# Survey aircraft with vertical take-off

**Who and why**
- Mapping contractors survey forests, quarries and power lines where there is no runway.
- They need an electric aircraft that takes off and lands vertically, then surveys on a wing.

**Flight**
- 3.5 hours in the air with the standard camera, with a tenth of the charge left.
- 1.6 kg of payload at most.
- Survey speed no more than 25 m/s, for sharp images.
- Thrust in hover at least 1.5 times the weight with full payload.

**Size and mass**
- Span no more than 2.7 m.
- No more than 14 kg at take-off with full payload.
- Packs into a car: no piece longer than 1.6 m.

**Loads and surroundings**
- Touchdown at 0.6 m/s on uneven grass.
- A 3.5 g pull-out with full payload.
- -10 to 40 °C, dew and light rain.

**Camera to be carried**
- Body 74 x 100 x 42 mm, 420 g, on four M3 threads at 56 x 70 mm.
- Lens 58 mm across and 48 mm long, looking straight down.
- 12 V, 6 W. Rotor vibration must not blur the images.

**In the field**
- One person rigs it with at most one hand tool.
- A failed motor is changed without soldering.

**Making it**
- 60 a year, built by a small drone workshop.
- The workshop has no laminating, and its powder printer takes nothing longer than 400 mm.

The designer's answer:

## What the flight asks of the battery

I start from a mass budget of 10.5 kg. The pieces add up to more: about 11.4 kg with the 0.42 kg camera and 12.6 kg with full payload. I size at 12.6 kg.

I estimate 290 W in cruise at 21 m/s and 1.9 kW in hover. Take-off and landing get 75 Wh. A 1,199 Wh pack less a tenth leaves 1,079 Wh, so cruise lasts (1,079 - 75) / 290 = 3.46 h, and the hover minutes bring it to 3.5 h.

An ordinary lithium-polymer pack at 180 Wh/kg would weigh 6.7 kg and take the aircraft to 15 kg, over the limit. A semi-solid lithium-ion pack weighs 4.2 kg. At 44.4 V it gives 42 A in hover; half the voltage would double that and make the power leads heavier.

## Why lift and cruise have separate propellers

Tilting the lift rotors would save a motor. But a good hover propeller is large and flat: 457 mm with 155 mm of pitch. At 6,800 rpm its pitch speed is 6,800 / 60 x 0.155 = 17.6 m/s, below cruise, so it would brake. A coarser one would spoil the hover.

So four fixed rotors lift, and a 368 x 254 mm propeller pushes at the tail. Lift propellers of 380 mm would need 457 / 380, or 20%, more hover power.

Each lift motor gives 52 N at its 1.2 N m peak. Four give 208 N against 124 N of weight, a ratio of 1.68. Hover at full payload takes 0.71 N m of the 0.78 rated. The pusher's rated 0.6 N m at 8,000 rpm is 500 W at the shaft, well above cruise.

The rotors lean 3° outward. In hover each one's side force, 28 N x sin 3° at 0.4 m, adds 0.6 N m of yaw to a reaction torque of about the same size.

## Wing and booms

The span is 2.4 m and the area about 0.46 m². A 2.0 m wing of equal area has 1.44 times the induced drag, about 1.2 N more. That costs some 40 W from the battery and brings endurance near 3.1 h.

The rotors sit on booms 430 mm from the centreline. At full thrust two rotors bend the wing root with 2 x 52 x 0.304 = 32 N m. A 4 g pull-out, my design case, gives 247 N x 0.42 m = 103 N m, so the booms ask no more of the root. The carbon joiner, 19.8 x 17 mm, has 348 mm³ of section modulus and sees about 300 MPa.

The weakest section is just outboard of the boom, where the joiner has ended. There 143 N x 0.35 m = 50 N m on a 14 x 12 mm spar is about 400 MPa if the skins take nothing. Skins, stringers and a web close the wing as a box and share it, but this needs the tube's guaranteed strength to compare, and a proof load.

A front rotor at full thrust also twists the wing. An 8 mm incidence pin, 107 mm behind the joiner, holds it with 52 x 0.4 / 0.107 = 194 N.

## Arms that unplug

Fixed arms would make each wing an awkward frame to pack. Each arm, a 30 x 28 mm carbon tube, ends in an aluminium spigot of 26 mm that enters a socket on the fixed boom. A knurled M34 x 1 collar draws it home, and power and signal mate inside. The joint carries 52 N x 0.306 m = 16 N m at the front. A key pin stands at a different angle in each arm, so no arm sits upright in the wrong socket.

The fixed boom is 25 x 23 mm aluminium 6061. At the spar's cross hole it sees 22.6 N m, about 58 MPa.

## Skins without laminating

Printing the 1.36 m fuselage would take four lengths with bonded joints, and injection tools this long make no sense for 60 a year. I form ASA sheet in hollow tools, so the outside face is the accurate one. Fuselage skins finish at 1.2 mm, wing skins at 1.0 mm.

Sintered PA12 frames and ribs carry the skins. The same process gives hollow tail surfaces and ailerons. The aileron and the lower fin exceed the printer's 400 mm, so each is made in two pieces.

ASA grows more than carbon. Over 616 mm and 30 K the difference is about 1.7 mm, so outboard of the boom the spars slide, with 3.5 mm free at their ends.

Flat trays are laser-cut phenolic laminate. Couplings, motor seats and firewall are turned 6061.

## Three feet and a low propeller

Two sprung legs and the lower fin make a tripod that stands on uneven ground. The fin is needed for yaw anyway. I design for 0.7 m/s and estimate 230 N on a leg, which a drop test must confirm. At the belly that gives 230 x sin 40.5° x 203 mm / 160 mm³ = 190 MPa. The 7° of rake and the edge of the leg's sleeve bring it to an estimated 240 MPa, so the legs are milled from 7075.

An upright pusher blade clears the floor by 191 - 184 = 7 mm. A 330 mm propeller would clear by 26 mm but lose a fifth of its disc. I keep 368 mm, and a Hall sensor lets the controller park the blades level before landing. If parking fails, 7 mm is too little for uneven grass. That stays open: either legs and fin must grow, or the autopilot must check that the blades are level before it descends.

## Control surfaces

In a 30 m/s dive, with a hinge-moment coefficient of 0.3, an aileron needs about 0.15 N m, an elevator 0.09 and the rudder 0.04. The servos give 0.4, 0.28 and 0.25 N m continuously at the hinges. Surfaces turn on 2 mm steel wires.

## Camera, leads and heat

The camera stands on four silicone dampers of 3 N/mm. With about 0.45 kg on them they resonate near 26 Hz, against 83 Hz from the rotors in hover. In cruise, when the images are taken, the pusher turns faster than 21 / 0.254 = 83 Hz. Full payload at 4 g closes their 4 mm of travel, and then their bosses carry it.

The battery lies ahead of the wing and balances the tail. One anti-spark plug feeds a distribution board; wing leads pass through blind-mating root plugs. The lift controllers lie in the arms on aluminium bars that lead heat to the motor seats. The pusher's controller sits on a finned plate in the belly. The compass is in the nose, away from the power leads.

## Building and opening it

Frames, deck and harness go into the right half, then the left half closes the fuselage. Fittings, fins and tail follow. Each wing is threaded rib by rib on its tubes before its skins are bonded.

In the field, thumb screws hold wings, tailplane and payload, and the collars turn by hand. Only the hatch needs a hex key. Two screws free a lift motor with its controller; four free the pusher, which unplugs inside the tail.

## Check against the brief

- Endurance 3.5 h: not shown. It is just reached on paper with the standard camera, without margin; cruise power and the battery's capacity at -10 °C are to be tested. If either falls short, the battery must grow. Full payload gives about 3 h.
- Payload 1.6 kg: lift is there; the mount is to be tested.
- Speed: met, 21 m/s, or 22 with full payload to keep the stall margin; the limit is 25.
- Hover thrust: met by calculation, 1.68 against 1.5.
- Span: met, 2.40 m of 2.7.
- Mass: met by estimate, 12.6 kg of 14, though the budget is overrun.
- Longest piece: met, the fuselage at 1.43 m of 1.6.
- Touchdown and pull-out: designed for 0.7 m/s and 4 g; to be tested. On uneven grass the pusher's clearance stays open if parking fails.
- Temperature and rain: to be tested. Drains are in place, and seals at the arms, but the motors are open, and the 0.3 mm seams round hatch and rear cover still need a gasket.
- Camera: fits, and the board's 12 V at 2 A covers its 6 W, or 0.5 A; the view through the 56 mm belly opening and image sharpness are to be tested.
- Rigging: met for tools, with one 2 mm hex key; one person alone is to be tested.
- Motor change without soldering: met.
- No laminating, 400 mm printer: met; the longest print is about 380 mm.
- 60 a year: the processes suit it; labour is to be tested on the first batch.

The weak spots are the 7 mm under the pusher, which relies on parking; the spar outboard of the boom; and four rotors with none to spare. If one fails in hover, 12.6 kg comes down. The autopilot must stop the other three then, so that no driven lift blade meets the ground or a person; this setting isn't in the model yet. Take-off and landing must be commanded from outside a cleared circle, and that need is still missed: the circle has no radius yet. Before release it has to be worked out from the height and speed at which the wing takes over, the wind, and how far the aircraft still glides with its rotors stopped. It will ask for a larger site. The model doesn't have the circle.

design.py (build123d, millimetres) builds the pieces and their assembly, and ends with product, the parts list, where each made piece names the folder of its shop programs. Its other words: bodies: what moves as one, the first standing still; joins: how the copies of a body hold; joints: a tree, each at 0 in the pose drawn; loops: pins that close a linkage; cables: drawn only; order: each copy with the way it comes from, and how far; show: about six seconds of the product at work; yearly: how many are made in a year; spec: the ratings, loads, sizes and flows of such a product; drives: what moves each axis; tools: tool points with their payload; balances: it walks, flies, swims or balances. Part 1 of 5:

FILE: design.py
"""Lift-plus-cruise VTOL survey drone. x runs aft from the nose, y to the right wing, z up from the floor."""

import functools
import math
from bisect import bisect
from typing import NamedTuple

from build123d import *


X, Y, Z = Vector(1, 0, 0), Vector(0, 1, 0), Vector(0, 0, 1)
ADD, CUT, KEEP = Mode.ADD, Mode.SUBTRACT, Mode.INTERSECT
SIDES = (-1, 1)  # left, right

# ---------------------------------------------------------------- fits and holes
BOND, SPLIT = 0.2, 0.16  # glue lines on a formed skin and between two halves
SEAT, SLOT = 0.3, 1  # a sintered seat is this much wider than its tube or pin, and a locating slot this much longer
SEAM = 0.3  # gap round a hatch or a cover
LEAD_IN, BUTT = 0.5, 0.1  # chamfer at the mouth of a seat; play where one sintered piece stops on the next
SHEET = 2
M3_CLEAR, M3_CORE, M3_INSERT, M4_CLEAR, M4_INSERT = 3.4, 2.5, 4, 4.5, 5.6
M3_CLOSE = 3.1  # where a screw also clocks what it holds
SMALL_CLEAR, SMALL_PILOT, LARGE_CLEAR, LARGE_PILOT = 2.5, 1.75, 3.2, 2.3  # for tapping screws 2.2 and 2.9

# ---------------------------------------------------------------- fuselage
# x, half width, belly, back, widest line (share of the height), fullness of the crown, hollow over the shoulder
HULL = [
    (0, 0, 201, 201, 0.50, 0.10, 0),
    (8, 14, 194, 210, 0.50, 0.20, 0),
    (25, 27, 189, 221, 0.49, 0.30, 0),
    (60, 48, 183, 240, 0.48, 0.38, 0),
    (130, 78, 175, 272, 0.45, 0.40, 0.005),
    (220, 100, 168, 305, 0.42, 0.35, 0.012),
    (330, 113, 163, 334, 0.38, 0.26, 0.025),
    (450, 115, 160, 349, 0.35, 0.18, 0.04),
    (570, 107, 160, 337, 0.34, 0.15, 0.05),
    (700, 88, 160, 306, 0.36, 0.12, 0.055),
    (850, 60, 163, 267, 0.39, 0.10, 0.055),
    (1000, 39, 165, 236, 0.43, 0.06, 0.04),
    (1150, 29, 166, 220, 0.47, 0.02, 0.015),
    (1270, 26, 166, 216, 0.50, 0, 0),
    (1400, 23, 168, 214, 0.50, 0, 0),
]
NOSE_X, TAIL_X, TAIL_Z = 0.5, 1356, 191
HULL_WALL = 1.2
HULL_FIT = HULL_WALL + BOND
FLANGE, WEB = 1.0, 1.6  # of the frames
HATCH_Z = 270
HATCH = [(100, HATCH_Z), (562, HATCH_Z, 22), (591, 360), (100, 360)]  # side view: x, z, corner radius
HATCH_SCREW = (558, 310)
COVER_X, COVER_END, COVER_Z, COVER_SLOPE = 665, 990, 273, 9  # its rim falls aft at this angle
COVER = [(COVER_X, 340), (COVER_X, COVER_Z, 12), (COVER_END, COVER_Z - (COVER_END - COVER_X) * math.tan(math.radians(COVER_SLOPE)), 6), (COVER_END, 340)]
COVER_SCREWS = [(674, 280), (820, 254), (969, 230)]
PANEL_X, PANEL_Z, PANEL_L, PANEL_H, PANEL_TAPER, PANEL_SCREWS = 1116, 193, 76, 14, 3, 66  # on the left
PANEL_PAD, PANEL_WINDOW = 9, (56, 10)  # it opens on the leads to the tail
PITOT_X, PITOT_END, PITOT_Z, PITOT_D, PITOT_SLEEVE = 23, 104, 250, 4, (70, 8)
CAP_X, CAP_D, CAP_H, CAP_LIFT, CAP_SEAT_D = 618, 58, 12, 2, 54
CAP_SCREWS, CAP_SCREW_Z = (0, 90), 5
# Slots across the seam as (from x, to x, half width)
PITOT_SLOT, CAP_SLOT, UPPER_FIN_SLOT = (75, 90, 2.6), (608, 624, 5), (1216, 1244, 2.6)
LOWER_FIN_SLOTS, FIN_SPAR_SLOT = [(1104, 1140, 3.6), (1204, 1240, 3.6)], (1158, 1175, 3.6)
INLET_SLOT, VENT_SLOT = (60, 100, 4), (846, 886, 6)  # air for battery and avionics goes in and out
DRAIN_SLOTS, LIMBER_D = [(422, 430, 3), (514, 522, 3), (596, 604, 3)], 10  # rain runs along the keel, through the webs, and out ahead of the window, behind it and under the board
# Frames as (from x, to x)
NOSE_FRAME, BATTERY_FRAME, LEG_FRAME, SPAR_FRAME, HATCH_FRAME = (142, 156), (260, 272), (364, 410), (500, 540), (550, 594)
COVER_FRAMES = [(658, 682), (812, 828), (962, 998)]
FIN_FRAME, TAIL_FRAME = (1070, 1180), (1252, TAIL_X - 0.2)
STRIP_HALF, STRIP_Z, STRIP_GAP, NOSE_CUP, HATCH_NOSE = 11, 200, 0.6, (8, 22), 120  # strips run from frame to frame, and lap the seam of the two halves
PAYLOAD_BAY, BAY_HALF, TRAY_RING = (414, 508), 67, (203, 215)
LONGERON, LONGERON_Z, LIP_X = (200, HATCH_FRAME[0] - 0.1), (260, 275), 300  # its lip locates the hatch
REAR_LONGERON, RIM_BAND = (640, 1018), (-10, -0.5, 4)  # under the rear cover's rim: its foot, its top in a frame, its lip
RIM_WALL, RIM_DEPTH, GUSSET_D = 1.6, 13, 48
TONGUE_W, TONGUE_Z, HATCH_RIB = 24, (257.5, 260.5), (160, 170)

# ---------------------------------------------------------------- what the fuselage carries
TRAY = Location((385, 0, 215), (0, -9, 0))  # it lies over the legs' sleeves, and falls toward the nose as the hatch does; battery, straps and stops are placed on it
TRAY_HALF, TRAY_END_HALF, TRAY_SCREWS = 73, 30, [(-178, 39), (-120, 67), (-15, 67)]
BATTERY, BATTERY_X = (210, 122, 92), -63  # twelve pouch cells of 187 x 87 x 9.6 stand on edge in it, their tabs and the fuse aft
STRAP_X, STRAP_W, STRAP_T, STOP_H = (-147, -42), 20, 1.2, 16
STOP_X, REAR_STOP_X, STOP_PEGS, STOP_PEG_D = BATTERY_X - BATTERY[0] / 2 - 2, BATTERY_X + BATTERY[0] / 2, [(-9, -15), (-9, 15)], 5
CAMERA_X, CAMERA, LENS_D, LENS_L, CAMERA_SCREWS = 472, (74, 100, 42), 58, 48, (56, 70)
WINDOW_D, PANE_D, PANE_Z = 56, 64, 166
POSTS, POST_Z, DAMPER_D, DAMPER_H, DAMPER_WALL, DAMPER_TRAVEL = (44, 120), 207, 14, 16, 1.2, 4
PLATE_Z = POST_Z + DAMPER_H
DECK_Z, DECK = 184, [(530, 46, 3), (770, 46), (828, 32, 3)]
BOARD_X, BOARD, BOARD_HOLES, STANDOFF_D, STANDOFF_H = 616, (156, 88, 2), (146, 78), 4.2, 6  # its screws lie under the hatch and under the rear cover
BOARD_Z, BOARD_CORNER, PIN_PLAY = DECK_Z + SHEET + STANDOFF_H, 3, 0.3
BATTERY_INLET, WING_OUTLET, PUSHER_OUTLET = (-57, 0), (-30, 33), (-8, -33)  # middles of their pads on the board
SIGNAL_OUTLETS = {"autopilot": (72, 24), "servos": (72, 0), "payload": (72, -24)}
PILOT_X, PILOT, PILOT_PADS, PAD_H, PORT_PITCH = 750, (90, 46, 17), (70, 30), 8, (12, 22)
RADIO, RADIO_AT, RECEIVER, RECEIVER_AT, REGULATOR, REGULATOR_AT = (52, 12, 28), (726, 36), (36, 9, 20), (722, -35), (44, 12, 22), (770, -33)
AIRSPEED, AIRSPEED_Z, COMPASS, COMPASS_Z = (8, 24, 18), 238, (24, 24, 6), 232  # on the two faces of the nose frame, 270 from the nearest power lead
SWITCH_X, SWITCH_ANGLE, SWITCH_HOLE, SWITCH_GRIP, SWITCH_PAD = 178, 167, 7.3, 4, 12  # the arming switch, under the nose and clear of the rotors
COOLER_X, COOLER_Z, COOLER, COOLER_SCREWS, COOLER_WINDOW = 750, 164.5, (80, 44, 2), (60, 37), (74, 29)  # in the belly; the pusher's controller lies on it
FIN_COUNT, FIN_PITCH, FIN_T, FIN_H, PUSHER_ESC = 8, 4, 1.2, 8, (54, 25, 10.4)  # 135 cm2 in the airstream shed 0.7 W/K
COOLER_SLOT = (COOLER_X - COOLER[0] / 2 - 1, COOLER_X + COOLER[0] / 2 + 1, COOLER[1] / 2 + 1)
FLOOR_HOLES, FLOOR_HOLE_Z, FLOOR_HOLE_D = [(-24, 24), (0,)], 174, 15.5  # for leads, their plugs and air under the deck, in the first two cover frames
TIE_BARS, TIE_BAR_D = [(814.5, 225), (995.5, 189)], 4  # the leads to the tail are tied to them

# ---------------------------------------------------------------- wing, in its chord plane
WING = Location((520, 0, 202), (0, 2.5, 0))  # 2.5 degrees of incidence
ROOT_Y, TIP_Y, HALF_SPAN = 126, 1050, 1200
ROOT_EDGES, TIP_EDGES = (-75, 160), (-20, 140)  # leading, trailing
THICKNESS, TRAILING = 0.13, 0.95  # share of the chord; half the trailing edge
WING_WALL = 1.0
WING_FIT, WING_SLACK = WING_WALL + 0.18, 0.15  # ribs register on the nose; behind it the glue takes up the skin's free side
# y, leading edge, trailing edge, rise
TIP = [(TIP_Y, *TIP_EDGES, 0), (1080, -17, 139.5, 0.5), (1110, -10, 140, 2), (1140, 5, 143, 5.5), (1165, 31, 149, 10.5),
       (1184, 70, 155, 15.5), (1195, 112, 159, 19.5), (HALF_SPAN, 146, 162, 22)]
FAIRING = [(ROOT_Y, 0), (118, 1), (110, 3.5), (98, 7.5), (86, 10.5), (74, 12)]  # y, swell of the root fairing
SLEEVE_AT, SLEEVE_D, SLEEVE_BORE, JOINER_D, JOINER_BORE, SLEEVE_END, JOINER_END = (-5, 7.5), 22, 20, 19.8, 17, 413, 412.25
SPAR_X, SPAR_D, SPAR_Y = 550, 14, (296, 1046)  # it crosses the boom's axis
REAR_SPAR_AT, REAR_SPAR_D, REAR_SPAR_Y = (90, 5.2), 6, (447, 1046)
PIN_AT, PIN_D, PIN_Y = (102, 5.1), 8, (112, 138)  # incidence pin
LOCK_AT, LOCK_Y = (-45, 5.5), 104  # thumb screw
PLUG_AT, WING_PLUG, WING_NOSE, FLOAT = (60, 7), (30, 12, 14), (26, 8, 8), 0.8  # the socket floats so far each way in the root fairing
EARS, EAR_SCREWS, EAR_Z, SHOULDER = (50, 9, 2.2), 41, -3, (4, 2.5)  # its ears lie loose under the heads of two shoulder screws
MID_RIB_Y, SERVO_RIB_Y, HINGE_RIB_Y, RIB_W, SADDLE_W, SADDLE_LAP, TIP_LAP = 300, 492, 775, 12, 40, 8, 20
INNER_STRINGERS, OUTER_STRINGERS = (-24, 10, 43, 79, 116), (-18, 19, 56)  # they leave no more than 32 of flat skin free
STRINGER_W, STRINGER_WEB, NOSE_STRIP, HOOP_W = 7, 0.8, 9, 5  # the nose strip laps the skins' seam
AILERON_Y, AILERON_AT, AILERON_GAP, AILERON_HORN = 500, (105, 3.4), 3.5, -16
LINK_Y, LINK_L, WING_ARM, WING_SERVO_Z = 535, 40, -15, 6  # the link lies under the wing
WING_SERVO_X = AILERON_AT[0] - math.sqrt(LINK_L**2 - (AILERON_AT[1] + AILERON_HORN - WING_SERVO_Z - WING_ARM) ** 2)
WING_COVER, WING_COVER_SCREWS, SERVO_BAY = (33, 85, 490, 549), [(62, 495.5), (62, 544)], (36.5, 81.5, 498.5, 539.5)
ARM_SLOT = (WING_SERVO_X - 8, WING_SERVO_X + 8, LINK_Y - 3, LINK_Y + 3)
NOTCH_TIPS, NOTCH_FLARE, NOTCH_NECK = (-22, 42), 22, 8  # the upper skin bridges the boom between these
HINGE_D, HINGE_PLAY, AILERON_PLAY, ARM_T, LINK_PIN = 2, 0.8, 1.5, 2, 1.5
HINGE_BORE, HORN_HOLE = HINGE_D + 0.05, LINK_PIN + 0.05  # drilled after sintering
COVE_X = AILERON_AT[0] - 8  # a web closes the wing ahead of the aileron
WING_SERVO, WING_SERVO_LUGS, TAIL_SERVO = (-21, 9, 10, 30), (-24.5, 12.5), (-17.5, 6, 8, 17)  # ends of the case, thickness, height
ARM_LIFT, SERVO_PORT = 3, 9.5  # from a servo's case to the middle of its arm, and from the case's end to its socket

# ---------------------------------------------------------------- booms and lift drives
BOOM_Y, BOOM_Z, ROTOR_X, JOINT_X = 430, 205, (115, 927), (421, 703)
BOOM_X, TOE, LEAN = sum(JOINT_X) / 2, 1, 3  # the booms open forward
BOOM_D, BOOM_WALL, BOOM_WIRE_D = 25, 1, 14
TUBE_D, TUBE_BORE, PLUG_D, OVERLAP = 30, 28, 27.8, 40
COLLAR_D, COLLAR_Z, THREAD_D = 37, (-12, 23), 34  # M34 x 1
SPIGOT_D, SPIGOT_L, SPIGOT_PLAY, SPIGOT_FLANGE, TUBE_START = 26, 20, 0.08, 32.6, 4  # 26 H8/e8 once hard anodised; tube and collar stop on the flange
CONNECTOR_D, CONNECTOR_FLANGE, CONNECTOR_GAP, PEG = 16, (25, 1.5), 0.5, (2, 2.5)
SOCKET_L, SOCKET_WEB, SOCKET_RING, SOCKET_BODY = 52, (23.5, 31.5), (34, 12.5, 17), 28
BOOM_SCREW_Z, BOOM_SCREW_R = -sum(SOCKET_WEB) / 2, 16.6  # it clocks the socket, and so sets the motor's lean
KEY_D, KEY_L, KEY_R, KEY_DEPTH = 3, 20, 10.5, 9  # it enters before the contacts do
KEY_ANGLES, SOCKET_SCREWS = (45, 225, 135, 315), (45, 135)  # each arm has its own, and stands upright in no other socket; from the key to a front and a rear socket's screw
ARM_PIN, ARM_PIN_Z = (2, 6), 10  # it clocks the tube on the spigot, under the collar
O_RING_Z, GROOVE_D, COLLAR_RING_Z, COLLAR_GROOVE_D = -7, 23.5, 16, 32.5  # cords of 1.5, squeezed 17%
POD_START, POD_NOSE, MOTOR_Z = -50, 61, 18  # from the motor's axis, on the arm's
SEAT_D, SEAT_FLANGE, SEAT_SCREWS = 27.9, POD_START - 1.5, (-84, -68)  # the tube stops on its flange; two screws clamp tube and seat on the controller's bar
SEAT_X, SEAT_CUP, SEAT_BORE, SEAT_TOP, SEAT_UNDER, SEAT_OPEN = (SEAT_FLANGE - OVERLAP, 16), -20, 25, 7, 2.5, -44
SEAT_STEP, SEAT_WELL, SEAT_LEAD, GROMMET_D, GROMMET_L, PHASE_PITCH = -46, 24, 0.3, 27.2, 8, 4.2  # a grommet on this step shuts the arm off from the open well
POD_DRAINS, POD_DRAIN_D = (-34, 0), 5  # under the well and under the motor
BAR_X, BAR_W, BAR_TOP, LIFT_ESC = (-150, -62), 19, -7.5, (72, 22, 14)  # the controller lies on a half-round bar in the arm
LEAD_SLOT = (-40.5, -28.5, 7.5)  # the motor's leads dive into the pod here; their plug passes
PEDESTAL = [(-7, 48, 12.5), (-1, 48.5, 16), (5, 44, 19.5), (11, 35.5, 22.7), (15, 29, 24.3), (MOTOR_Z - 0.2, 25, 25)]  # z, half length, half width
MOTOR_PCD, PROP_PCD, SPACER_D, SPACER_BORE = 25, 12, 31, 18
LIFT_PROP_D, LIFT_PITCH, LIFT_HUB, PROP_PLATE = 457, 155, (26, 5), (22, 2.5)  # 18 x 6.1 inch
BLADE_RISE = 0.02  # of the tip, as a share of its radius
ROTOR_ANGLES = (-53, 44, 44, -57)  # front left, front right, rear left, rear right
LIFT_BLADE = [(0.04, 0.085), (0.11, 0.10), (0.2, 0.15), (0.32, 0.19), (0.46, 0.18), (0.62, 0.155), (0.78, 0.125), (0.92, 0.095), (1, 0.06)]  # radius and chord, as shares of the tip radius


class Motor(NamedTuple):
    """An outrunner, from its mounting face up."""

    d: float
    base: float
    stack: tuple
    can: float
    bell: float
    hub: float
    teeth: int
    magnets: int
    bearing: tuple
    clip: float
    vents: float
    windows: int
    wall: float  # of the steel can behind the magnets, thicker where the poles are wider


LIFT_MOTOR = Motor(53, 5.5, (7.5, 19.5), 19, 24, 28, 24, 28, (5, 11, 5), 4, 34, 8, 1.2)
PUSHER_MOTOR = Motor(46, 7, (9, 29), 27, 38, 48, 12, 14, (6, 13, 5), 5, MOTOR_PCD + 1, 0, 2.2)

# ---------------------------------------------------------------- tail
TAIL = Location((0, 0, TAIL_Z))
# y, leading edge, trailing edge, half thickness
TAILPLANE = [(18, 1236, 1367, 8.6), (36, 1241, 1366, 7), (70, 1243, 1366, 6.7), (130, 1246, 1366, 6.5), (200, 1250, 1366, 6.2), (260, 1257, 1365, 5.8),
             (296, 1269, 1364, 5.2), (322, 1290, 1362, 4), (338, 1319, 1360, 2.4), (346, 1346, 1358, 1)]
ELEVATOR_X, ELEVATOR_Y, ELEVATOR_NOSE, ELEVATOR_HORN, TAIL_ARM, TAIL_LINK_Y = 1318, (52, 286), 4.2, 13, 11, 140
TAIL_SERVO_X = ELEVATOR_X - math.sqrt(LINK_L**2 - (ELEVATOR_HORN - TAIL_ARM) ** 2)
TAIL_COVER, TAIL_COVER_SCREWS = (1259, 1302, 109, 154), [(1284, 114.5), (1291, 148.5)]
TAIL_ROD_X, TAIL_ROD_D, TAIL_ROD_END, TAIL_SCREW_Y, TAIL_SCREW_SEAT = 1281, 8, 95, 60, 7.5
TAIL_PIN_X, TAIL_PIN_D, TAIL_PIN_END, TAIL_PLUG_X, TAIL_PLUG = 1303, 3, 56, 1264, (11, 6, 8)
TAIL_ROOT_Y = 44  # the seam between the stub on the fuselage and the half that comes off
# z, leading edge, trailing edge, half thickness
UPPER_FIN = [(207, 1168, 1355, 13), (216, 1191, 1351, 9), (226, 1211, 1344, 6.6), (240, 1231, 1339, 5.5), (256, 1250, 1339, 4.8), (272, 1268, 1346, 4.2),
             (286, 1287, 1354, 3.4), (297, 1310, 1363, 2.5), (303, 1334, 1368, 1.6), (306, 1354, 1370, 1)]
LOWER_FIN = [(3, 1300, 1371, 6.5), (31, 1262, 1358, 7), (57, 1222, 1345, 7.3), (77, 1188, 1335, 7.5), (93, 1159, 1328, 7.5), (112, 1117, 1320, 7.5), (127, 1077, 1316, 7.5),
             (140, 1031, 1316, 7.5), (150, 985, 1318, 7.7), (158, 938, 1321, 8.4), (165, 895, 1325, 10), (172, 850, 1330, 12.5)]
STRAKE_TIP, STRAKE_X = 915, 1000  # the lower fin is longer than the powder bed, and is joined here
RUDDER_X, RUDDER_Z, RUDDER_NOSE, RUDDER_SERVO_X, RUDDER_LINK_Z, RUDDER_ARM = 1258, (88, 156), 4, 1135, 150, 14
FIN_SPAR, FIN_SPAR_D, FIN_SPAR_L = ((1297, 0, 26), (1172, 0, 160)), 6, 250  # it runs on through the fuselage in the fin frame
FIN_SPAR_WAY = (Vector(FIN_SPAR[1]) - Vector(FIN_SPAR[0])).normalized()
SOLE, SHOE_T, FOOT_T = (1304, 1366, -7, 7, 5), 3, 2.5
FIN_COVER, FIN_COVER_SCREWS = [(1068, 141, 3), (1110, 124, 3), (1154, 124, 3), (1154, 156, 3), (1068, 156, 3)], [(1075, 147), (1148.5, 131)]
FIREWALL_X, FIREWALL_D, FIREWALL_L, FIREWALL_WALL, FIREWALL_SCREW_X, FIREWALL_RIM = 1359, 40, 27, 3, 1338, 47
PUSHER_D, PUSHER_PITCH, PUSHER_HUB, PUSHER_ANGLE = 368, 254, (22, 11), 36  # 14.5 x 10 inch
DRIVE_PINS, DRIVE_PIN = 15, (3, 5)  # two pins clock the blades to the motor's index
HOLDER_X, HOLDER_Z, BULLET_Y, SENSOR_Y, BULLET_D, SENSOR_SOCKET = (1312, 1322), 183, (-3.5, 3, 9.5), -12, 4.6, (8.4, 5.4, 8)  # the motor is unplugged inside the tail tip
PUSHER_BLADE = [(0.04, 0.065), (0.11, 0.07), (0.2, 0.08), (0.32, 0.095), (0.46, 0.11), (0.62, 0.12), (0.78, 0.108), (0.92, 0.068), (1, 0.025)]

# ---------------------------------------------------------------- legs
KNEE, LEG_SPLAY, LEG_RAKE, LEG_L, LEG_W = (363, 207, 20), 40.5, 7, 240, 15
LEG_T, KNEE_T, LEG_ROOT, KNEE_R = 8, 5, 195, 8.5  # a tapered spring: it takes a landing at 0.7 m/s with 240 MPa
LEG_WALLS, LEG_CAP, LEG_PLAY, LEG_TAP = (6, 7), 4, 0.4, 10  # its sleeve in the frame
LEG_WEBS, LEG_BEAM_Z, LEG_SLOT = (373, 404), 204, (376, 399, 71, 85)
LEG_CUFF = [(-5.4, 190), (5.4, 190), (8, 230), (-20, 230), (-7, 203, 30)]  # seen from ahead: across the leg, along it


# ================================================================ features
def block(x, y, z, mode=ADD):
    """A box between the given limits."""
    with Locations([(sum(x) / 2, sum(y) / 2, sum(z) / 2)]):
        Box(abs(x[1] - x[0]), abs(y[1] - y[0]), abs(z[1] - z[0]), mode=mode)


def round_bar(a, b, d, mode=ADD):
    """A cylinder from a to b: a boss, or with CUT a hole."""
    a, b = Vector(a), Vector(b)
    with Locations(Plane(a, z_dir=b - a)):
        Cylinder(d / 2, (b - a).length, align=(Align.CENTER, Align.CENTER, Align.MIN), mode=mode)


def on_axis(place, z, d, mode=ADD):
    """A cylinder on the z axis of a place."""
    round_bar(spot(place, 0, 0, z[0]), spot(place, 0, 0, z[1]), d, mode)


def spanwise(at, y, d, mode=ADD):
    """A cylinder along y through the point (x, z)."""
    round_bar((at[0], y[0], at[1]), (at[0], y[1], at[1]), d, mode)


def upright(at, z, d, mode=ADD):
    """A cylinder along z through the point (x, y)."""
    round_bar((*at, z[0]), (*at, z[1]), d, mode)


def seat(mouth, floor, d, lead=LEAD_IN):
    """A hole with a lead-in chamfer at its mouth."""
    mouth, floor, r = Vector(mouth), Vector(floor), d / 2
    deep, place = (floor - mouth).length, Plane(mouth, z_dir=floor - mouth)
    section = outline([(0, 0), (r + lead, 0), (r, lead), (r, deep), (0, deep)])
    revolve(place.location * (Plane.XZ * section), Axis(mouth, floor - mouth), mode=CUT)


def outline(corners, grow=0.0):
    """A flat face from corners (u, v) or (u, v, radius), grown all round."""
    with BuildSketch() as sketch:
        with BuildLine():
            Polyline(*[c[:2] for c in corners], close=True)
        make_face()
        for u, v, radius in (c for c in corners if len(c) > 2):
            fillet(sketch.vertices().sort_by_distance((u, v, 0))[0], radius)
        if grow:
            offset(amount=grow, kind=Kind.INTERSECTION)
    return sketch.sketch.face()


def oblong(u0, u1, v0, v1, radius):
    return [(u0, v0, radius), (u1, v0, radius), (u1, v1, radius), (u0, v1, radius)]


def stadium(at, length, width):
    with BuildSketch() as sketch:
        with Locations([at]):
            SlotOverall(length, width)
    return sketch.sketch.face()


def along_x(face, x, mode=ADD):
    """Extrudes a face drawn in (y, z)."""
    extrude(Plane.YZ.offset(x[0]) * face, x[1] - x[0], dir=X, mode=mode)


def along_y(face, y, mode=ADD):
    """Extrudes a face drawn in (x, z)."""
    extrude(Plane.XZ.offset(-y[0]) * face, y[1] - y[0], dir=Y, mode=mode)


def along_z(face, z, mode=ADD):
    """Extrudes a face drawn in (x, y)."""
    extrude(Plane.XY.offset(z[0]) * face, z[1] - z[0], dir=Z, mode=mode)


def turned(profile, mode=ADD):
    """Revolves corners (radius, z) about z."""
    revolve(Plane.XZ * outline(profile), Axis.Z, mode=mode)


def spot(place, x=0.0, y=0.0, z=0.0):
    return (place * Pos(x, y, z)).position


def way(place, direction):
    return spot(place, *direction) - place.position


def facing(at, direction, x_dir=None):
    return Plane(Vector(at), x_dir=x_dir, z_dir=Vector(direction)).location


def corners(size):
    return [(i * size[0] / 2, k * size[1] / 2) for i in SIDES for k in SIDES]


def circle(d, count, start=45):
    return [(d / 2 * math.cos(a), d / 2 * math.sin(a)) for a in (math.radians(start + 360 * k / count) for k in range(count))]


def other_side(part):
    with BuildPart() as piece:
        add(part.mirror(Plane.XZ))
    return piece.part


def smooth(xs, ys):
    """The fair curve (a natural cubic spline) through the points."""
    h = [b - a for a, b in zip(xs, xs[1:])]
    bend, pivot, load = [0.0] * len(xs), [1.0], [0.0]
    for k in range(1, len(h)):
        share = h[k - 1] / pivot[-1] if k > 1 else 0
        pivot.append(2 * (h[k - 1] + h[k]) - share * h[k - 1])
        load.append(6 * ((ys[k + 1] - ys[k]) / h[k] - (ys[k] - ys[k - 1]) / h[k - 1]) - share * load[-1])
    for k in range(len(h) - 1, 0, -1):
        bend[k] = (load[k] - h[k] * bend[k + 1]) / pivot[k]

    def value(x):
        k = min(max(bisect(xs, x) - 1, 0), len(h) - 1)
        t = (x - xs[k]) / h[k]
        return (1 - t) * ys[k] + t * ys[k + 1] - h[k] ** 2 * t * (1 - t) * ((2 - t) * bend[k] + (1 + t) * bend[k + 1]) / 6

    return value


def faired(rows, count):
    """Rows at even steps along the fair curve through the given ones."""
    run = [0.0]
    for a, b in zip(rows, rows[1:]):
        run.append(run[-1] + math.hypot(b[0] - a[0], (b[1] - a[1]) / 2))
    curves = [smooth(run, column) for column in zip(*rows)]
    return [tuple(f(run[-1] * k / (count - 1)) for f in curves) for k in range(count)]


def spline(points, ends=None):
    return Edge.make_spline(points, ends, parameters=list(range(len(points))), scale=False)


def shut(edge):
    return Wire([edge, Edge.make_line(edge @ 1, edge @ 0)])


# ================================================================ the fuselage's form
HULL_CURVES = [smooth([math.sqrt(row[0]) for row in HULL], column) for column in list(zip(*HULL))[1:]]
ARC_STEPS = 24


@functools.cache
def hull_row(x):
    return [f(math.sqrt(max(x, 0.001))) for f in HULL_CURVES]


def hull_skin(x, a):
    """The outside at x, at the angle a from the back (0) over the right side to the belly (pi)."""
    width, belly, back, widest, crown, hollow = hull_row(x)
    c, mid = math.cos(a), belly + (back - belly) * widest
    y = width * math.sin(a) * (1 + crown * ((1 + c) / 2) ** 4) * (1 - hollow * math.exp(-(((abs(a) - 1.08) / 0.26) ** 2)))
    return Vector(x, y, mid + (back - belly) / 2 * c + ((back + belly) / 2 - mid) * c * c)


def hull_normal(x, a):
    here = hull_skin(x, a)
    return (hull_skin(x + 0.001, a) - here).cross(hull_skin(x, a + 0.001) - hull_skin(x, a - 0.001)).normalized()


def hull_point(x, a, depth):
    """The point at x that lies so deep under the outside."""
    source, normal = x, Z
    for _ in range(3 if depth else 0):
        normal = hull_normal(source, a)
        source = x + depth * normal.X
    p = hull_skin(source, a) - normal * depth
    return Vector(x, p.Y, p.Z)


def hull_spot(x, z, side=1):
    """A place on the outside at x and z, its z axis pointing out."""
    low, high = 0, math.pi
    for _ in range(40):
        a = (low + high) / 2
        low, high = (a, high) if hull_skin(x, a).Z > z else (low, a)
    return facing(hull_skin(x, side * a), hull_normal(x, side * a))


def hull_arc(x, depth):
    """The right half of a section."""
    points = [hull_point(x, math.pi * k / ARC_STEPS, depth) for k in range(ARC_STEPS + 1)]
    ends = [Y * points[1].Y, -Y * points[-2].Y]
    points[0].Y = points[-1].Y = 0
    return spline(points, ends)


def hull_stations(x0, x1):
    count = max(4, math.ceil((math.sqrt(x1) - math.sqrt(x0)) / 0.9) + 1)
    return [(math.sqrt(x0) + (math.sqrt(x1) - math.sqrt(x0)) * k / (count - 1)) ** 2 for k in range(count)]


@functools.cache
def hull(x0, x1, depth=0.0):
    """The solid fuselage between two stations, so deep under its outside."""
    arcs = [hull_arc(x, depth) for x in hull_stations(x0, x1)]
    return Solid.make_loft([Wire([arc, arc.mirror(Plane.XZ)]) for arc in arcs])


@functools.cache
def hull_half():
    """The right half of the skin, before its openings are cut."""
    with BuildPart() as half:
        add(hull(NOSE_X, TAIL_X))
        add(hull(NOSE_X + HULL_WALL, TAIL_X + 2, HULL_WALL), mode=CUT)
        block(ALL, (-150, SPLIT / 2), ALL, CUT)
    return half.part


# ================================================================ aerofoils
def half_thickness(u):
    """A four-digit aerofoil, 1 at its thickest; u runs from -1 under the trailing edge round the nose to 1 above it."""
    s = u * u
    return 10 * (0.2969 * u - math.copysign(0.126 * s + 0.3516 * s**2 - 0.2843 * s**3 + 0.1036 * s**4, u))


def foil(edges, u, depth=0.0):
    """(x, z) on the wing's section between its leading and trailing edge, so deep under the outside."""
    chord = edges[1] - edges[0]

    def outside(u):
        s = u * u
        return edges[0] + chord * s, chord * (s * (1 - s) * (0.23 - 0.16 * s) + THICKNESS / 2 * half_thickness(u)) + TRAILING * u * abs(u)

    (x, z), (x0, z0), (x1, z1) = outside(u), outside(u - 1e-5), outside(u + 1e-5)
    step = math.hypot(x1 - x0, z1 - z0)
    return x + depth * (z1 - z0) / step, z - depth * (x1 - x0) / step


def wing_edges(y):
    t = (y - ROOT_Y) / (TIP_Y - ROOT_Y)
    return tuple(a + (b - a) * t for a, b in zip(ROOT_EDGES, TIP_EDGES))


def foil_section(y, edges, depth=0.0, reach=1.0, rise=0.0, slack=0.0):
    """A closed section that reaches so far along the chord."""
    us = [math.sqrt(reach) * math.copysign(abs(k / 20) ** 1.2, k) for k in range(-20, 21)]
    return shut(spline([Vector(x, y, z + rise) for x, z in (foil(edges, u, depth + slack * (1 - math.exp(-((u / 0.42) ** 4)))) for u in us)]))


@functools.cache
def wing(y0, y1, depth=0.0, reach=1.0, slack=0.0):
    """The solid right wing between two stations, so deep under its outside."""
    return Solid.make_loft([foil_section(y, wing_edges(y), depth, reach, 0, slack) for y in (y0, y1)], ruled=True)


def skin_curve(y, upper, depth):
    """One side of a section, from the leading edge to where it meets the chord plane's glue line."""
    edges, low, high = wing_edges(y), 0.9, 1.0
    while depth and high - low > 1e-7:
        u = (low + high) / 2
        low, high = (u, high) if upper * foil(edges, upper * u, depth)[1] > SPLIT / 2 else (low, u)
    points = [Vector(x, y, z) for x, z in (foil(edges, upper * high * (k / 20) ** 1.2, depth) for k in range(21))]
    points[0].Z = upper * SPLIT / 2
    if depth:
        points[-1].Z = upper * SPLIT / 2
    return spline(points)


@functools.cache
def wing_skin(y0, y1, upper):
    """The upper (1) or lower (-1) skin, before its openings are cut."""
    sections = []
    for y in (y0, y1):
        out, inside = skin_curve(y, upper, 0), skin_curve(y, upper, WING_WALL)
        heel = Vector((out @ 1).X, y, upper * SPLIT / 2)
        sections.append(Wire([out, Edge.make_line(out @ 1, heel), Edge.make_line(heel, inside @ 1), inside, Edge.make_line(inside @ 0, out @ 0)]))
    return Solid.make_loft(sections, ruled=True)


def even_section(row, level, wall=0.0, slab=False):
    """A symmetric section from (station, leading edge, trailing edge, half thickness), or the room inside its wall.
    A slab keeps its thickness over a long chord."""
    station, lead, trail, thick = row

    def point(u):
        x = lead + (trail - lead) * u * u
        shape = math.copysign(math.sqrt(1 - math.exp((lead - x) / 18)) * (1 - math.exp((x - trail) / 55)), u) if slab else half_thickness(u)
        t = thick * shape + 0.55 * u * abs(u) - math.copysign(wall, u)
        return Vector(x, station, t) if level else Vector(x, t, station)

    if not wall:
        return shut(spline([point(k / 14) for k in range(-14, 15)]))
    one, other = (spline([point(side * (0.2 + 0.75 * k / 10)) for k in range(11)]) for side in SIDES)
    return Wire([one, Edge.make_line(one @ 1, other @ 1), other, Edge.make_line(other @ 0, one @ 0)])


@functools.cache
def tailplane(wall=0.0):
    return Solid.make_loft([even_section(row, True, wall) for row in faired(TAILPLANE, 22) if not wall or row[0] < 318])


@functools.cache
def upper_fin(wall=0.0):
    return Solid.make_loft([even_section(row, False, wall) for row in faired(UPPER_FIN, 16) if not wall or row[0] < 280])


@functools.cache
def lower_fin(wall=0.0):
    return Solid.make_loft([even_section(row, False, wall, slab=True) for row in faired(LOWER_FIN, 18)])


@functools.cache
def wing_tip(depth=0.0):
    rows = [row for row in faired(TIP, 14) if not depth or row[0] < 1175]
    return Solid.make_loft([foil_section(y, edges, depth, 0.9 if depth else 1, rise) for y, *edges, rise in rows])


def root_fairing(depth=0.0):
    return Solid.make_loft([foil_section(y - depth, ROOT_EDGES, depth - swell, 0.93 if depth else 1) for y, swell in FAIRING])


def blade(radius, pitch, hand, root, plan):
    """One blade along x; with hand 1 it lifts when it turns anticlockwise seen from above."""
    sections = []
    for r, chord in faired([(r * radius, c * radius) for r, c in plan], 13):
        inboard = math.exp(-((r / (0.17 * radius)) ** 2))
        twist, thick = math.atan(pitch / (2 * math.pi * r)) * (1 - inboard) ** 1.5, 0.035 * chord + 0.42 * root * inboard
        points = []
        for u in (k / 7 for k in range(-7, 8)):
            ahead, up = chord * (0.42 - 0.08 * (1 - inboard) - u * u), thick * half_thickness(u) + 0.16 * chord * (1 - inboard) * u * u * (1 - u * u) + 0.25 * u * abs(u)
            points.append(Vector(r, hand * (ahead * math.cos(twist) - up * math.sin(twist)), ahead * math.sin(twist) + up * math.cos(twist) + root / 2 + BLADE_RISE * r * r / radius))
        sections.append(shut(spline(points)))
    return Solid.make_loft(sections)


# ================================================================ places
HERE = Location()
ALL = (-1500, 1500)
COVER_PLACE = Location((COVER_X, 0, COVER_Z), (0, COVER_SLOPE, 0))
CAP = facing(hull_skin(CAP_X, 0), hull_normal(CAP_X, 0), Y) * Rot(0, 0, -90)
PANEL = Pos(PANEL_X, 0.5 - hull_spot(PANEL_X, PANEL_Z).position.Y, PANEL_Z) * Rot(0, 0, PANEL_TAPER) * Rot(90, 0, 0)
FIREWALL = facing((FIREWALL_X, 0, TAIL_Z), X, Y)
LEGS = [Pos(KNEE[0], s * KNEE[1], KNEE[2]) * Rot(s * LEG_SPLAY, 0, 0) * Rot(0, LEG_RAKE, 0) for s in SIDES]
BOOMS = [Pos(BOOM_X, s * BOOM_Y, BOOM_Z) * Rot(0, 0, -s * TOE) for s in SIDES]
# The four arms: front left, front right, rear left, rear right. x points to an arm's free end, from its motor's axis.
LEANING = [boom * Pos(x - BOOM_X, 0, 0) * Rot(-s * LEAN, 0, 0) for x in ROTOR_X for s, boom in zip(SIDES, BOOMS)]
ARMS = [place * Rot(0, 0, 180 * (k < 2)) for k, place in enumerate(LEANING)]
REACHES = [abs(rotor - joint) for rotor, joint in zip(ROTOR_X, JOINT_X) for s in SIDES]
ARM_ROOTS = [arm * Pos(-reach, 0, 0) * Rot(0, 90, 0) for arm, reach in zip(ARMS, REACHES)]
COUPLINGS = [root * Rot(0, 0, angle) for root, angle in zip(ARM_ROOTS, KEY_ANGLES)]
STATORS = [arm * Pos(0, 0, MOTOR_Z) for arm in ARMS]
ROTORS = [place * Pos(0, 0, MOTOR_Z) * Rot(0, 0, angle) for place, angle in zip(LEANING, ROTOR_ANGLES)]
PUSHER = FIREWALL * Rot(0, 0, PUSHER_ANGLE)
SPAR_AT = tuple(spot(WING.inverse(), SPAR_X, 0, BOOM_Z))[::2]
SLEEVE, LOCK, WING_SOCKET = (tuple(spot(WING, x, 0, z))[::2] for x, z in (SLEEVE_AT, LOCK_AT, PLUG_AT))
HATCH_SCREWS = [hull_spot(*HATCH_SCREW, s) for s in SIDES]
COVER_SPOTS = [hull_spot(x, z, s) for x, z in COVER_SCREWS for s in SIDES]
CAP_SPOTS = [CAP * Rot(0, 0, a) * Pos(CAP_D / 2 - 0.5, 0, CAP_SCREW_Z) * Rot(0, 90, 0) for a in CAP_SCREWS]
SWITCH = facing(hull_skin(SWITCH_X, math.radians(SWITCH_ANGLE)), hull_normal(SWITCH_X, math.radians(SWITCH_ANGLE)))
COOLER_PLACE = Pos(COOLER_X, 0, COOLER_Z)
BOOM_SCREWS = [place * facing((0, s * BOOM_SCREW_R, BOOM_SCREW_Z), Y * s) for place, s in zip(ARM_ROOTS, (1, -1, -1, 1))]  # on the outboard side
POST_SPOTS = [(CAMERA_X + x, y) for x, y in corners(POSTS)]
TRAY_SPOTS = [(x, s * y) for x, y in TRAY_SCREWS for s in SIDES]
BOARD_SPOTS = [(BOARD_X + x, y) for x, y in corners(BOARD_HOLES)]
COVER_SEAT = 5.4  # half thickness of tailplane and fin under the heads of their cover screws


def firewall_spot(angle):
    """Where a radial screw bears on the tail's skin."""
    a = math.radians(angle)
    skin = hull_skin(FIREWALL_SCREW_X, a)
    out, radius = Vector(0, math.sin(a), math.cos(a)), math.hypot(skin.Y, skin.Z - TAIL_Z)
    return facing(Vector(FIREWALL_SCREW_X, 0, TAIL_Z) + out * (radius + 0.06), out)


def wing_cover_seat(x, y):
    """The height of a spot face in the wing's underside."""
    lead, trail = wing_edges(y)
    return foil((lead, trail), -math.sqrt((x - lead) / (trail - lead)))[1] + 0.2


FIREWALL_SPOTS = [firewall_spot(a) for a in (45, 135, -135, -45)]


# ================================================================ fuselage skins
# Openings routed from the side, as outlines in (x, z)
WING_SLOT = oblong(WING_SOCKET[0] - 14, WING_SOCKET[0] + 14, WING_SOCKET[1] - 6, WING_SOCKET[1] + 6, 3)
TAIL_SLOT = oblong(TAIL_PLUG_X - 6.5, TAIL_PLUG_X + 6.5, TAIL_Z - 3.5, TAIL_Z + 3.5, 2.5)
PANEL_SLOT = oblong(PANEL_X - PANEL_L / 2 - SEAM, PANEL_X + PANEL_L / 2 + SEAM, PANEL_Z - PANEL_H / 2 - SEAM, PANEL_Z + PANEL_H / 2 + SEAM, 3)
SIDE_HOLES = [(SLEEVE, SLEEVE_D + 0.5), (LOCK, 6), ((TAIL_ROD_X, TAIL_Z), TAIL_ROD_D + 0.5), ((TAIL_PIN_X, TAIL_Z), 5)]
BELLY_SLOTS, BACK_SLOTS = [INLET_SLOT, *DRAIN_SLOTS, COOLER_SLOT, VENT_SLOT, FIN_SPAR_SLOT, *LOWER_FIN_SLOTS], [PITOT_SLOT, CAP_SLOT, UPPER_FIN_SLOT]
BELLY_Z, BACK_Z = (150, 188), (205, 340)


def seam_slot(x0, x1, half):
    return oblong(x0, x1, -half - 8, half, 2.2)


@functools.cache
def pierced_half():
    """The right half, with the openings that both halves have."""
    with BuildPart() as shell:
        add(hull_half())
        for opening in (HATCH, COVER, WING_SLOT, TAIL_SLOT):
            along_y(outline(opening), (-5, 130), CUT)
        for at, d in SIDE_HOLES:
            spanwise(at, (5, 130), d, CUT)
        upright((CAMERA_X, 0), BELLY_Z, WINDOW_D, CUT)
        along_z(outline(oblong(*LEG_SLOT, 2.5)), BELLY_Z, CUT)
        for slots, z in ((BELLY_SLOTS, BELLY_Z), (BACK_SLOTS, BACK_Z)):
            for slot in slots:
                along_z(outline(seam_slot(*slot)), z, CUT)
        for place in FIREWALL_SPOTS[:2]:
            on_axis(place, (-4, 2), M3_CLEAR, CUT)
    return shell.part


def make_right_shell():
    with BuildPart() as shell:
        add(pierced_half())
        on_axis(SWITCH, (-4, 2), SWITCH_HOLE, CUT)
    return shell.part


def make_left_shell():
    with BuildPart() as shell:
        add(pierced_half().mirror(Plane.XZ))
        along_y(outline(PANEL_SLOT), (-50, -10), CUT)
    return shell.part


def lid(opening, x, screws, place=HERE):
    """The part of the skin that fills an opening."""
    with BuildPart() as part:
        along_y(outline(opening, -SEAM), (-130, 130))
        add(hull(*x), mode=KEEP)
        add(hull(x[0] - 1, x[1] + 1, HULL_WALL), mode=CUT)
        for screw in screws:
            on_axis(screw, (-4, 2), M3_CLEAR, CUT)
    with BuildPart() as laid:
        add(part.part.moved(place.inverse()))
    return laid.part


HATCH_X, COVER_SPAN = (105, 605), (COVER_X - 15, COVER_END + 15)


def make_hatch():
    return lid(HATCH, HATCH_X, HATCH_SCREWS)


def make_rear_cover():
    return lid(COVER, COVER_SPAN, COVER_SPOTS, COVER_PLACE)


# ================================================================ frames
def web(x, rim, floor=0, thick=WEB):
    """A wall across the fuselage, open but for a rim and what lies under the floor."""
    with BuildPart() as window:
        add(hull(x - 2, x + thick + 2, rim))
        if floor:
            block(ALL, ALL, (0, floor), CUT)
    block((x, x + thick), (-140, 140), (140, 370))
    add(window.part, mode=CUT)


def flanged(x, inside, kept=None):
    """A flange that follows the skin, with the webs, ledges and bosses that stand inside it."""
    with BuildPart() as room:
        add(hull(x[0] - 1, x[1] + 1, HULL_FIT + FLANGE))
        add(inside, mode=CUT)
    add(hull(*x, HULL_FIT))
    if kept:
        add(kept, mode=KEEP)
    add(room.part, mode=CUT)


def seam_strips(rings, belly, back=None, pad=None):
    """What a frame keeps of its flange: whole rings, a strip under the seam of belly and back, and a pad on the belly."""
    with BuildPart() as kept:
        block((belly[0] - 1, belly[1] + 1), (-STRIP_HALF, STRIP_HALF), (0, STRIP_Z))
        for x in rings:
            block(x, ALL, ALL)
        if back:
            block(back, (-STRIP_HALF, STRIP_HALF), (STRIP_Z, 400))
        if pad:
            block(*pad, (0, STRIP_Z))
    return kept.part


def between(ahead, behind, gap=STRIP_GAP):
    """The room between two frames or ribs."""
    return ahead[1] + gap, behind[0] - gap


def strip_slots(slots, z):
    for x0, x1, half in slots:
        along_z(outline(oblong(x0, x1, -half, half, 2.2)), z, CUT)


def ledge(x, z, half):
    block(x, (-half, half), (z - 2, z))


def limber_hole(x):
    """Lets water through a web, level with the flange on the keel."""
    z = hull_point(x + WEB / 2, math.pi, HULL_FIT + FLANGE).Z + LIMBER_D / 2 - 0.3
    round_bar((x - 0.5, 0, z), (x + WEB + 1, 0, z), LIMBER_D, CUT)


def tray_ledge(x):
    """A shelf under the tray."""
    with BuildPart() as shelf:
        block(x, ALL, ALL)
        add(placed_block(TRAY, ALL, (-TRAY_HALF, TRAY_HALF), (-2, 0)), mode=KEEP)
    add(shelf.part)


def tray_bosses(x, y):
    for s in SIDES:
        on_axis(TRAY * Pos(x, s * y), (-60, 0), 7.5)


def tray_pilots(x, y):
    for s in SIDES:
        on_axis(TRAY * Pos(x, s * y), (-8.5, 1), LARGE_PILOT, CUT)


def make_nose_frame():
    x, span = NOSE_FRAME[0], (NOSE_CUP[0], NOSE_FRAME[1])
    with BuildPart() as inside:
        block((x, x + WEB), (-140, 140), (140, 370))
    with BuildPart() as frame:
        flanged(span, inside.part, seam_strips([(0, NOSE_CUP[1]), (x, 200)], span, (0, HATCH_NOSE)))
        strip_slots([INLET_SLOT], BELLY_Z)
        round_bar((PITOT_X, 0, PITOT_Z), (HATCH_NOSE, 0, PITOT_Z), PITOT_D + SLOT, CUT)
        block(ALL, ALL, (HATCH_Z - 1, 400), CUT)
        block((x + WEB, 200), ALL, (HATCH_Z - 7, 400), CUT)
        block((x - 1, x + WEB + 1), (-TONGUE_W / 2 - 0.5, TONGUE_W / 2 + 0.5), (TONGUE_Z[0] - 0.5, TONGUE_Z[1] + 1.1), CUT)
        for y, z, d in ((-52, 228, 40), (52, 228, 40), (0, 203, 24)):
            round_bar((x - 1, y, z), (x + WEB + 0.5, y, z), d, CUT)
        limber_hole(x)
    return frame.part


def make_battery_frame():
    span, pad = between(NOSE_FRAME, LEG_FRAME), ((SWITCH_X - SWITCH_PAD, TRAY_RING[0] + 1), (0, STRIP_HALF + 2 * SWITCH_PAD))
    with BuildPart() as inside:
        block((TRAY_RING[0], TRAY_RING[0] + WEB), (-140, 140), (140, 370))
        web(BATTERY_FRAME[0], 10, TRAY.position.Z)
        for x, screw in zip((TRAY_RING, BATTERY_FRAME), TRAY_SCREWS):
            tray_ledge(x)
            tray_bosses(*screw)
        on_axis(SWITCH, (-SWITCH_GRIP, 0), SWITCH_PAD)
    with BuildPart() as frame:
        flanged(span, inside.part, seam_strips([TRAY_RING, BATTERY_FRAME], span, pad=pad))
        block(ALL, ALL, (LONGERON_Z[0] - 0.1, 400), CUT)
        for x, half in (((STOP_X - 20, STRAP_X[0]), 140), ((STRAP_X[0], 0), TRAY_HALF + 0.5)):
            add(placed_block(TRAY, x, (-half, half), (0, 200)), mode=CUT)
        for y in (-36, -18, 18, 36):
            round_bar((BATTERY_FRAME[0] - 1, y, 183), (BATTERY_FRAME[0] + WEB + 0.5, y, 183), 14, CUT)
        for (x, _), screw in zip((TRAY_RING, BATTERY_FRAME), TRAY_SCREWS):
            limber_hole(x)
            tray_pilots(*screw)
        seat(spot(SWITCH, 0, 0, -SWITCH_GRIP), SWITCH.position, SWITCH_HOLE)
    return frame.part


def placed_block(place, x, y, z):
    """A box in a place's own directions."""
    return Solid.make_box(x[1] - x[0], y[1] - y[0], z[1] - z[0], Plane((x[0], y[0], z[0]))).moved(place)

def make_leg_frame():
    """Two webs and a deck make a box beam between the legs' sleeves. A bracket on it carries the tray's end and the battery's rear stop."""
    (fore, aft), shelf, back = LEG_WEBS, (-TRAY_END_HALF, TRAY_END_HALF), REAR_STOP_X + 3
    deep, wide, heel = (LEG_W + LEG_PLAY) / 2, (LEG_T + LEG_PLAY) / 2, spot(TRAY, back, 0, -1)
    with BuildPart() as bracket:
        for x in LEG_WEBS:
            block((x, x + 2), shelf, (LEG_BEAM_Z - 1, 240))
        for y in (1 - TRAY_END_HALF, 0, TRAY_END_HALF - 1):
            along_y(outline([(aft + 1, LEG_BEAM_Z - 10), (heel.X, heel.Z - 3), (heel.X, 240), (aft + 1, 240)]), (y - 1, y + 1))
        add(placed_block(TRAY, ALL, ALL, (0, 100)), mode=CUT)
        add(placed_block(TRAY, (REAR_STOP_X, back), shelf, (-4, SHEET + STOP_H)))
    with BuildPart() as inside:
        for x in LEG_WEBS:
            web(x, 11, LEG_BEAM_Z, 2)
        block((fore, aft + 2), (-52, 52), (LEG_BEAM_Z - 2.5, LEG_BEAM_Z))
        tray_bosses(*TRAY_SCREWS[2])
        for leg in LEGS:
            add(placed_block(leg, (-deep - LEG_WALLS[0], deep + LEG_WALLS[0]), (-wide - LEG_WALLS[1], wide + LEG_WALLS[1]), (LEG_ROOT - 15, LEG_L + LEG_CAP)))
    with BuildPart() as frame:
        flanged(LEG_FRAME, inside.part)
        block(ALL, ALL, (LONGERON_Z[0] - 0.1, 400), CUT)
        add(bracket.part)
        for x in LEG_WEBS:
            limber_hole(x)
        tray_pilots(*TRAY_SCREWS[2])
        for y in (-22, 22):  # lets the powder out
            round_bar((fore - 0.5, y, 184), (aft + 2.5, y, 184), 16, CUT)
        for leg in LEGS:
            add(placed_block(leg, (-deep, deep), (-wide, wide), (LEG_ROOT - 20, LEG_L)), mode=CUT)
            on_axis(leg, (LEG_L - 1, LEG_L + LEG_CAP + 1), M3_CLEAR, CUT)
            on_axis(leg, (LEG_L + LEG_CAP, LEG_L + LEG_CAP + 10), 7.5, CUT)
    return frame.part


def make_spar_frame():
    x, pad = SLEEVE[0] + SLEEVE_D / 2 + 1, (LOCK[0] - 9, LOCK[1] - 10, LOCK[1] + 10)
    with BuildPart() as inside:
        web(x, 12, 222)
        block((x, SPAR_FRAME[1] + 2), (-46, 46), (DECK_Z - 2, DECK_Z))
        for s in SIDES:
            spanwise(SLEEVE, (s * 86, s * 130), SLEEVE_D + 4.4)
            block((pad[0] - 2, SLEEVE[0]), (s * LOCK_Y, s * 130), (pad[1] + 3, pad[2] - 3))
    with BuildPart() as frame:
        flanged((pad[0], SPAR_FRAME[1]), inside.part)
        block(ALL, ALL, (LONGERON_Z[0] - 0.1, 400), CUT)
        for z in ((100, pad[1]), (pad[2], 400)):
            block((400, SPAR_FRAME[0]), ALL, z, CUT)
        block((400, PAYLOAD_BAY[1] + STRIP_GAP), (-BAY_HALF - STRIP_GAP, BAY_HALF + STRIP_GAP), (100, pad[1]), CUT)
        strip_slots(DRAIN_SLOTS[1:2], BELLY_Z)
        limber_hole(x)
        spanwise(SLEEVE, (-130, 130), SLEEVE_D + SEAT, CUT)
        spanwise(LOCK, (-130, 130), M4_CLEAR, CUT)
        for y in (-62, -22, 22, 62):
            round_bar((x - 0.5, y, 203), (x + WEB + 0.5, y, 203), 26, CUT)
    return frame.part


def screw_bosses(places):
    for place in places:
        on_axis(place, (-7.5, 0), 9)


def insert_holes(places):
    for place in places:
        on_axis(place, (-8, 0), M3_INSERT, CUT)


def make_hatch_frame():
    x = HATCH_FRAME[1] - WEB
    with BuildPart() as inside:
        web(x, 9, thick=WEB + 1)
        screw_bosses(HATCH_SCREWS)
    with BuildPart() as frame:
        flanged(HATCH_FRAME, inside.part)
        block(ALL, ALL, (100, LONGERON_Z[0]), CUT)
        insert_holes(HATCH_SCREWS)
    return frame.part


def rim_band(z, y=(-130, 130)):
    """A slab between these heights above the rear cover's rim."""
    return placed_block(COVER_PLACE, (-60, 400), y, z)


def rim_notch(x, high, depth):
    with BuildPart() as notch:
        add(rim_band((RIM_BAND[0] - BOND, high + BOND)))
        block((x[0] - 1, x[1] + 1), ALL, ALL, KEEP)
        add(hull(x[0] - 3, x[1] + 3, depth + BOND), mode=CUT)
    return notch.part


def cover_frame(k, rim, belly=None, back=None):
    """The rear longerons pass through it, in notches that gussets bridge. The first two carry the deck."""
    x, screws, (foot, top, _) = COVER_FRAMES[k], COVER_SPOTS[2 * k:2 * k + 2], RIM_BAND
    at = x[0] if belly else x[1] - WEB
    level = COVER_Z + foot - (at - COVER_X) * math.tan(math.radians(COVER_SLOPE))
    with BuildPart() as inside:
        web(at, rim, DECK_Z if belly else 0)
        for s in SIDES:
            middle = hull_spot(at, level, s).position
            round_bar(middle, middle + X * WEB, GUSSET_D)
        if belly:
            ledge(x, DECK_Z, 46 - 14 * k)
        if k:
            spanwise(TIE_BARS[k - 1], (-100, 100), TIE_BAR_D)
        screw_bosses(screws)
    with BuildPart() as frame:
        flanged(belly or x, inside.part, belly and seam_strips([x], belly, back))
        for high, depth in ((top, HULL_FIT + RIM_WALL), (foot + RIM_WALL, RIM_DEPTH)):
            add(rim_notch(x, high, depth), mode=CUT)
        insert_holes(screws)
        for y in FLOOR_HOLES[k] if belly else ():
            round_bar((at - 1, y, FLOOR_HOLE_Z), (at + WEB + 1, y, FLOOR_HOLE_Z), FLOOR_HOLE_D, CUT)
    return frame.part


def make_front_cover_frame():
    end = COVER_FRAMES[0][1]
    with BuildPart() as frame:
        add(cover_frame(0, 9, (SPAR_FRAME[1] + STRIP_GAP, end), (HATCH_FRAME[1] + STRIP_GAP, end)))
        strip_slots(DRAIN_SLOTS[2:], BELLY_Z)
        strip_slots([CAP_SLOT], BACK_Z)
    return frame.part


def make_middle_cover_frame():
    with BuildPart() as frame:
        add(cover_frame(1, 8, (COVER_FRAMES[1][0], COVER_FRAMES[2][0] - STRIP_GAP)))
        strip_slots([VENT_SLOT], BELLY_Z)
    return frame.part


def make_rear_cover_frame():
    return cover_frame(2, 6)


def make_controller_frame():
    """The keel under the deck, with the seat of the cooling plate."""
    span, (long, wide, _), (x0, x1, half) = between(*COVER_FRAMES[:2]), COOLER, COOLER_SLOT
    screws = [(COOLER_X + x, y) for x, y in corners(COOLER_SCREWS)]
    with BuildPart() as inside:
        block((x0 - 1, x1 + 1), (-half - 1, half + 1), (150, COOLER_Z + 2))
        for at in screws:
            upright(at, (150, COOLER_Z + 6), 6)
    with BuildPart() as frame:
        flanged(span, inside.part, seam_strips([], span, pad=((x0 - 6, x1 + 6), (-half - 6, half + 6))))
        block((COOLER_X - long / 2 - SEAM, COOLER_X + long / 2 + SEAM), (-wide / 2 - SEAM, wide / 2 + SEAM), (150, COOLER_Z), CUT)
        along_z(outline(oblong(COOLER_X - COOLER_WINDOW[0] / 2, COOLER_X + COOLER_WINDOW[0] / 2, -COOLER_WINDOW[1] / 2, COOLER_WINDOW[1] / 2, 2)), BELLY_Z, CUT)
        for at in screws:
            upright(at, BELLY_Z, SMALL_PILOT, CUT)
    return frame.part


def make_fin_frame():
    """A sleeve in the tail boom. The fin's spar crosses it from belly to back, and the side panel is screwed on it."""
    (x0, x1), span, (long, high) = FIN_FRAME, between(COVER_FRAMES[2], TAIL_FRAME), (size / 2 for size in PANEL_WINDOW)
    mouth, floor = Vector(FIN_SPAR[1]), Vector(FIN_SPAR[0]) + FIN_SPAR_WAY * (FIN_SPAR_L + SLOT)
    with BuildPart() as inside:
        add(placed_block(PANEL, (-PANEL_L / 2 - 3, PANEL_L / 2 + 3), (-PANEL_H / 2 - 3, PANEL_H / 2 + 3), (-PANEL_PAD, 5)))
        round_bar(mouth, floor + FIN_SPAR_WAY * 30, FIN_SPAR_D + 4)
    with BuildPart() as frame:
        flanged(span, inside.part, seam_strips([FIN_FRAME], span, (0, 1400)))
        along_y(outline(oblong(x0 + 10, x1 - 16, PANEL_Z - 14, PANEL_Z + 14, 5)), (15, 50), CUT)
        strip_slots(LOWER_FIN_SLOTS, (150, 175))
        strip_slots([UPPER_FIN_SLOT], BACK_Z)
        round_bar(mouth, floor, FIN_SPAR_D + SEAT, CUT)
        extrude(PANEL * Pos(0, 0, -SHEET) * outline(oblong(-PANEL_L / 2, PANEL_L / 2, -PANEL_H / 2, PANEL_H / 2, 2.7), SEAM), 6, dir=way(PANEL, Z), mode=CUT)
        add(placed_block(PANEL, (-long, long), (-high, high), (-PANEL_PAD - 1, 0)), mode=CUT)
        for s in SIDES:
            on_axis(PANEL * Pos(s * PANEL_SCREWS / 2, 0, 0), (-PANEL_PAD - 1, 0), SMALL_PILOT, CUT)
    return frame.part


def make_tail_frame():
    mouth = FIREWALL_X - FIREWALL_L - 2
    with BuildPart() as inside:
        spanwise((TAIL_ROD_X, TAIL_Z), (-30, 30), TAIL_ROD_D + 4)
        spanwise((TAIL_PIN_X, TAIL_Z), (-30, 30), TAIL_PIN_D + 3.5)
        block((mouth, 1400), ALL, ALL)
        block(HOLDER_X, (-30, 30), (HOLDER_Z - 3.8, HOLDER_Z + 3.8))  # for the sockets of the motor's leads
    with BuildPart() as frame:
        flanged(TAIL_FRAME, inside.part)
        seat((TAIL_FRAME[1], 0, TAIL_Z), (mouth - 1, 0, TAIL_Z), FIREWALL_D + SEAT)
        along_z(outline(oblong(TAIL_FRAME[0] + 9, mouth - 6, -13, 13, 5)), (TAIL_Z + 12, 240), CUT)
        along_z(outline(oblong(TAIL_FRAME[0] + 9, mouth - 6, -13, 13, 5)), (150, TAIL_Z - 12), CUT)
        spanwise((TAIL_ROD_X, TAIL_Z), (-30, 30), TAIL_ROD_D + SEAT, CUT)
        spanwise((TAIL_PIN_X, TAIL_Z), (-30, 30), TAIL_PIN_D + SEAT, CUT)
        along_y(stadium((TAIL_PLUG_X, TAIL_Z), TAIL_PLUG[0] + SEAT, TAIL_PLUG[1] + SEAT), (-30, 30), CUT)
        for place in FIREWALL_SPOTS:
            on_axis(place, (-7, 0), M3_CLEAR, CUT)
        for y in BULLET_Y:
            round_bar((HOLDER_X[0], y, HOLDER_Z), (HOLDER_X[1], y, HOLDER_Z), BULLET_D + SEAT, CUT)
        wide, high = (size / 2 + SEAT / 2 for size in SENSOR_SOCKET[:2])
        block(HOLDER_X, (SENSOR_Y - wide, SENSOR_Y + wide), (HOLDER_Z - high, HOLDER_Z + high), CUT)
    return frame.part
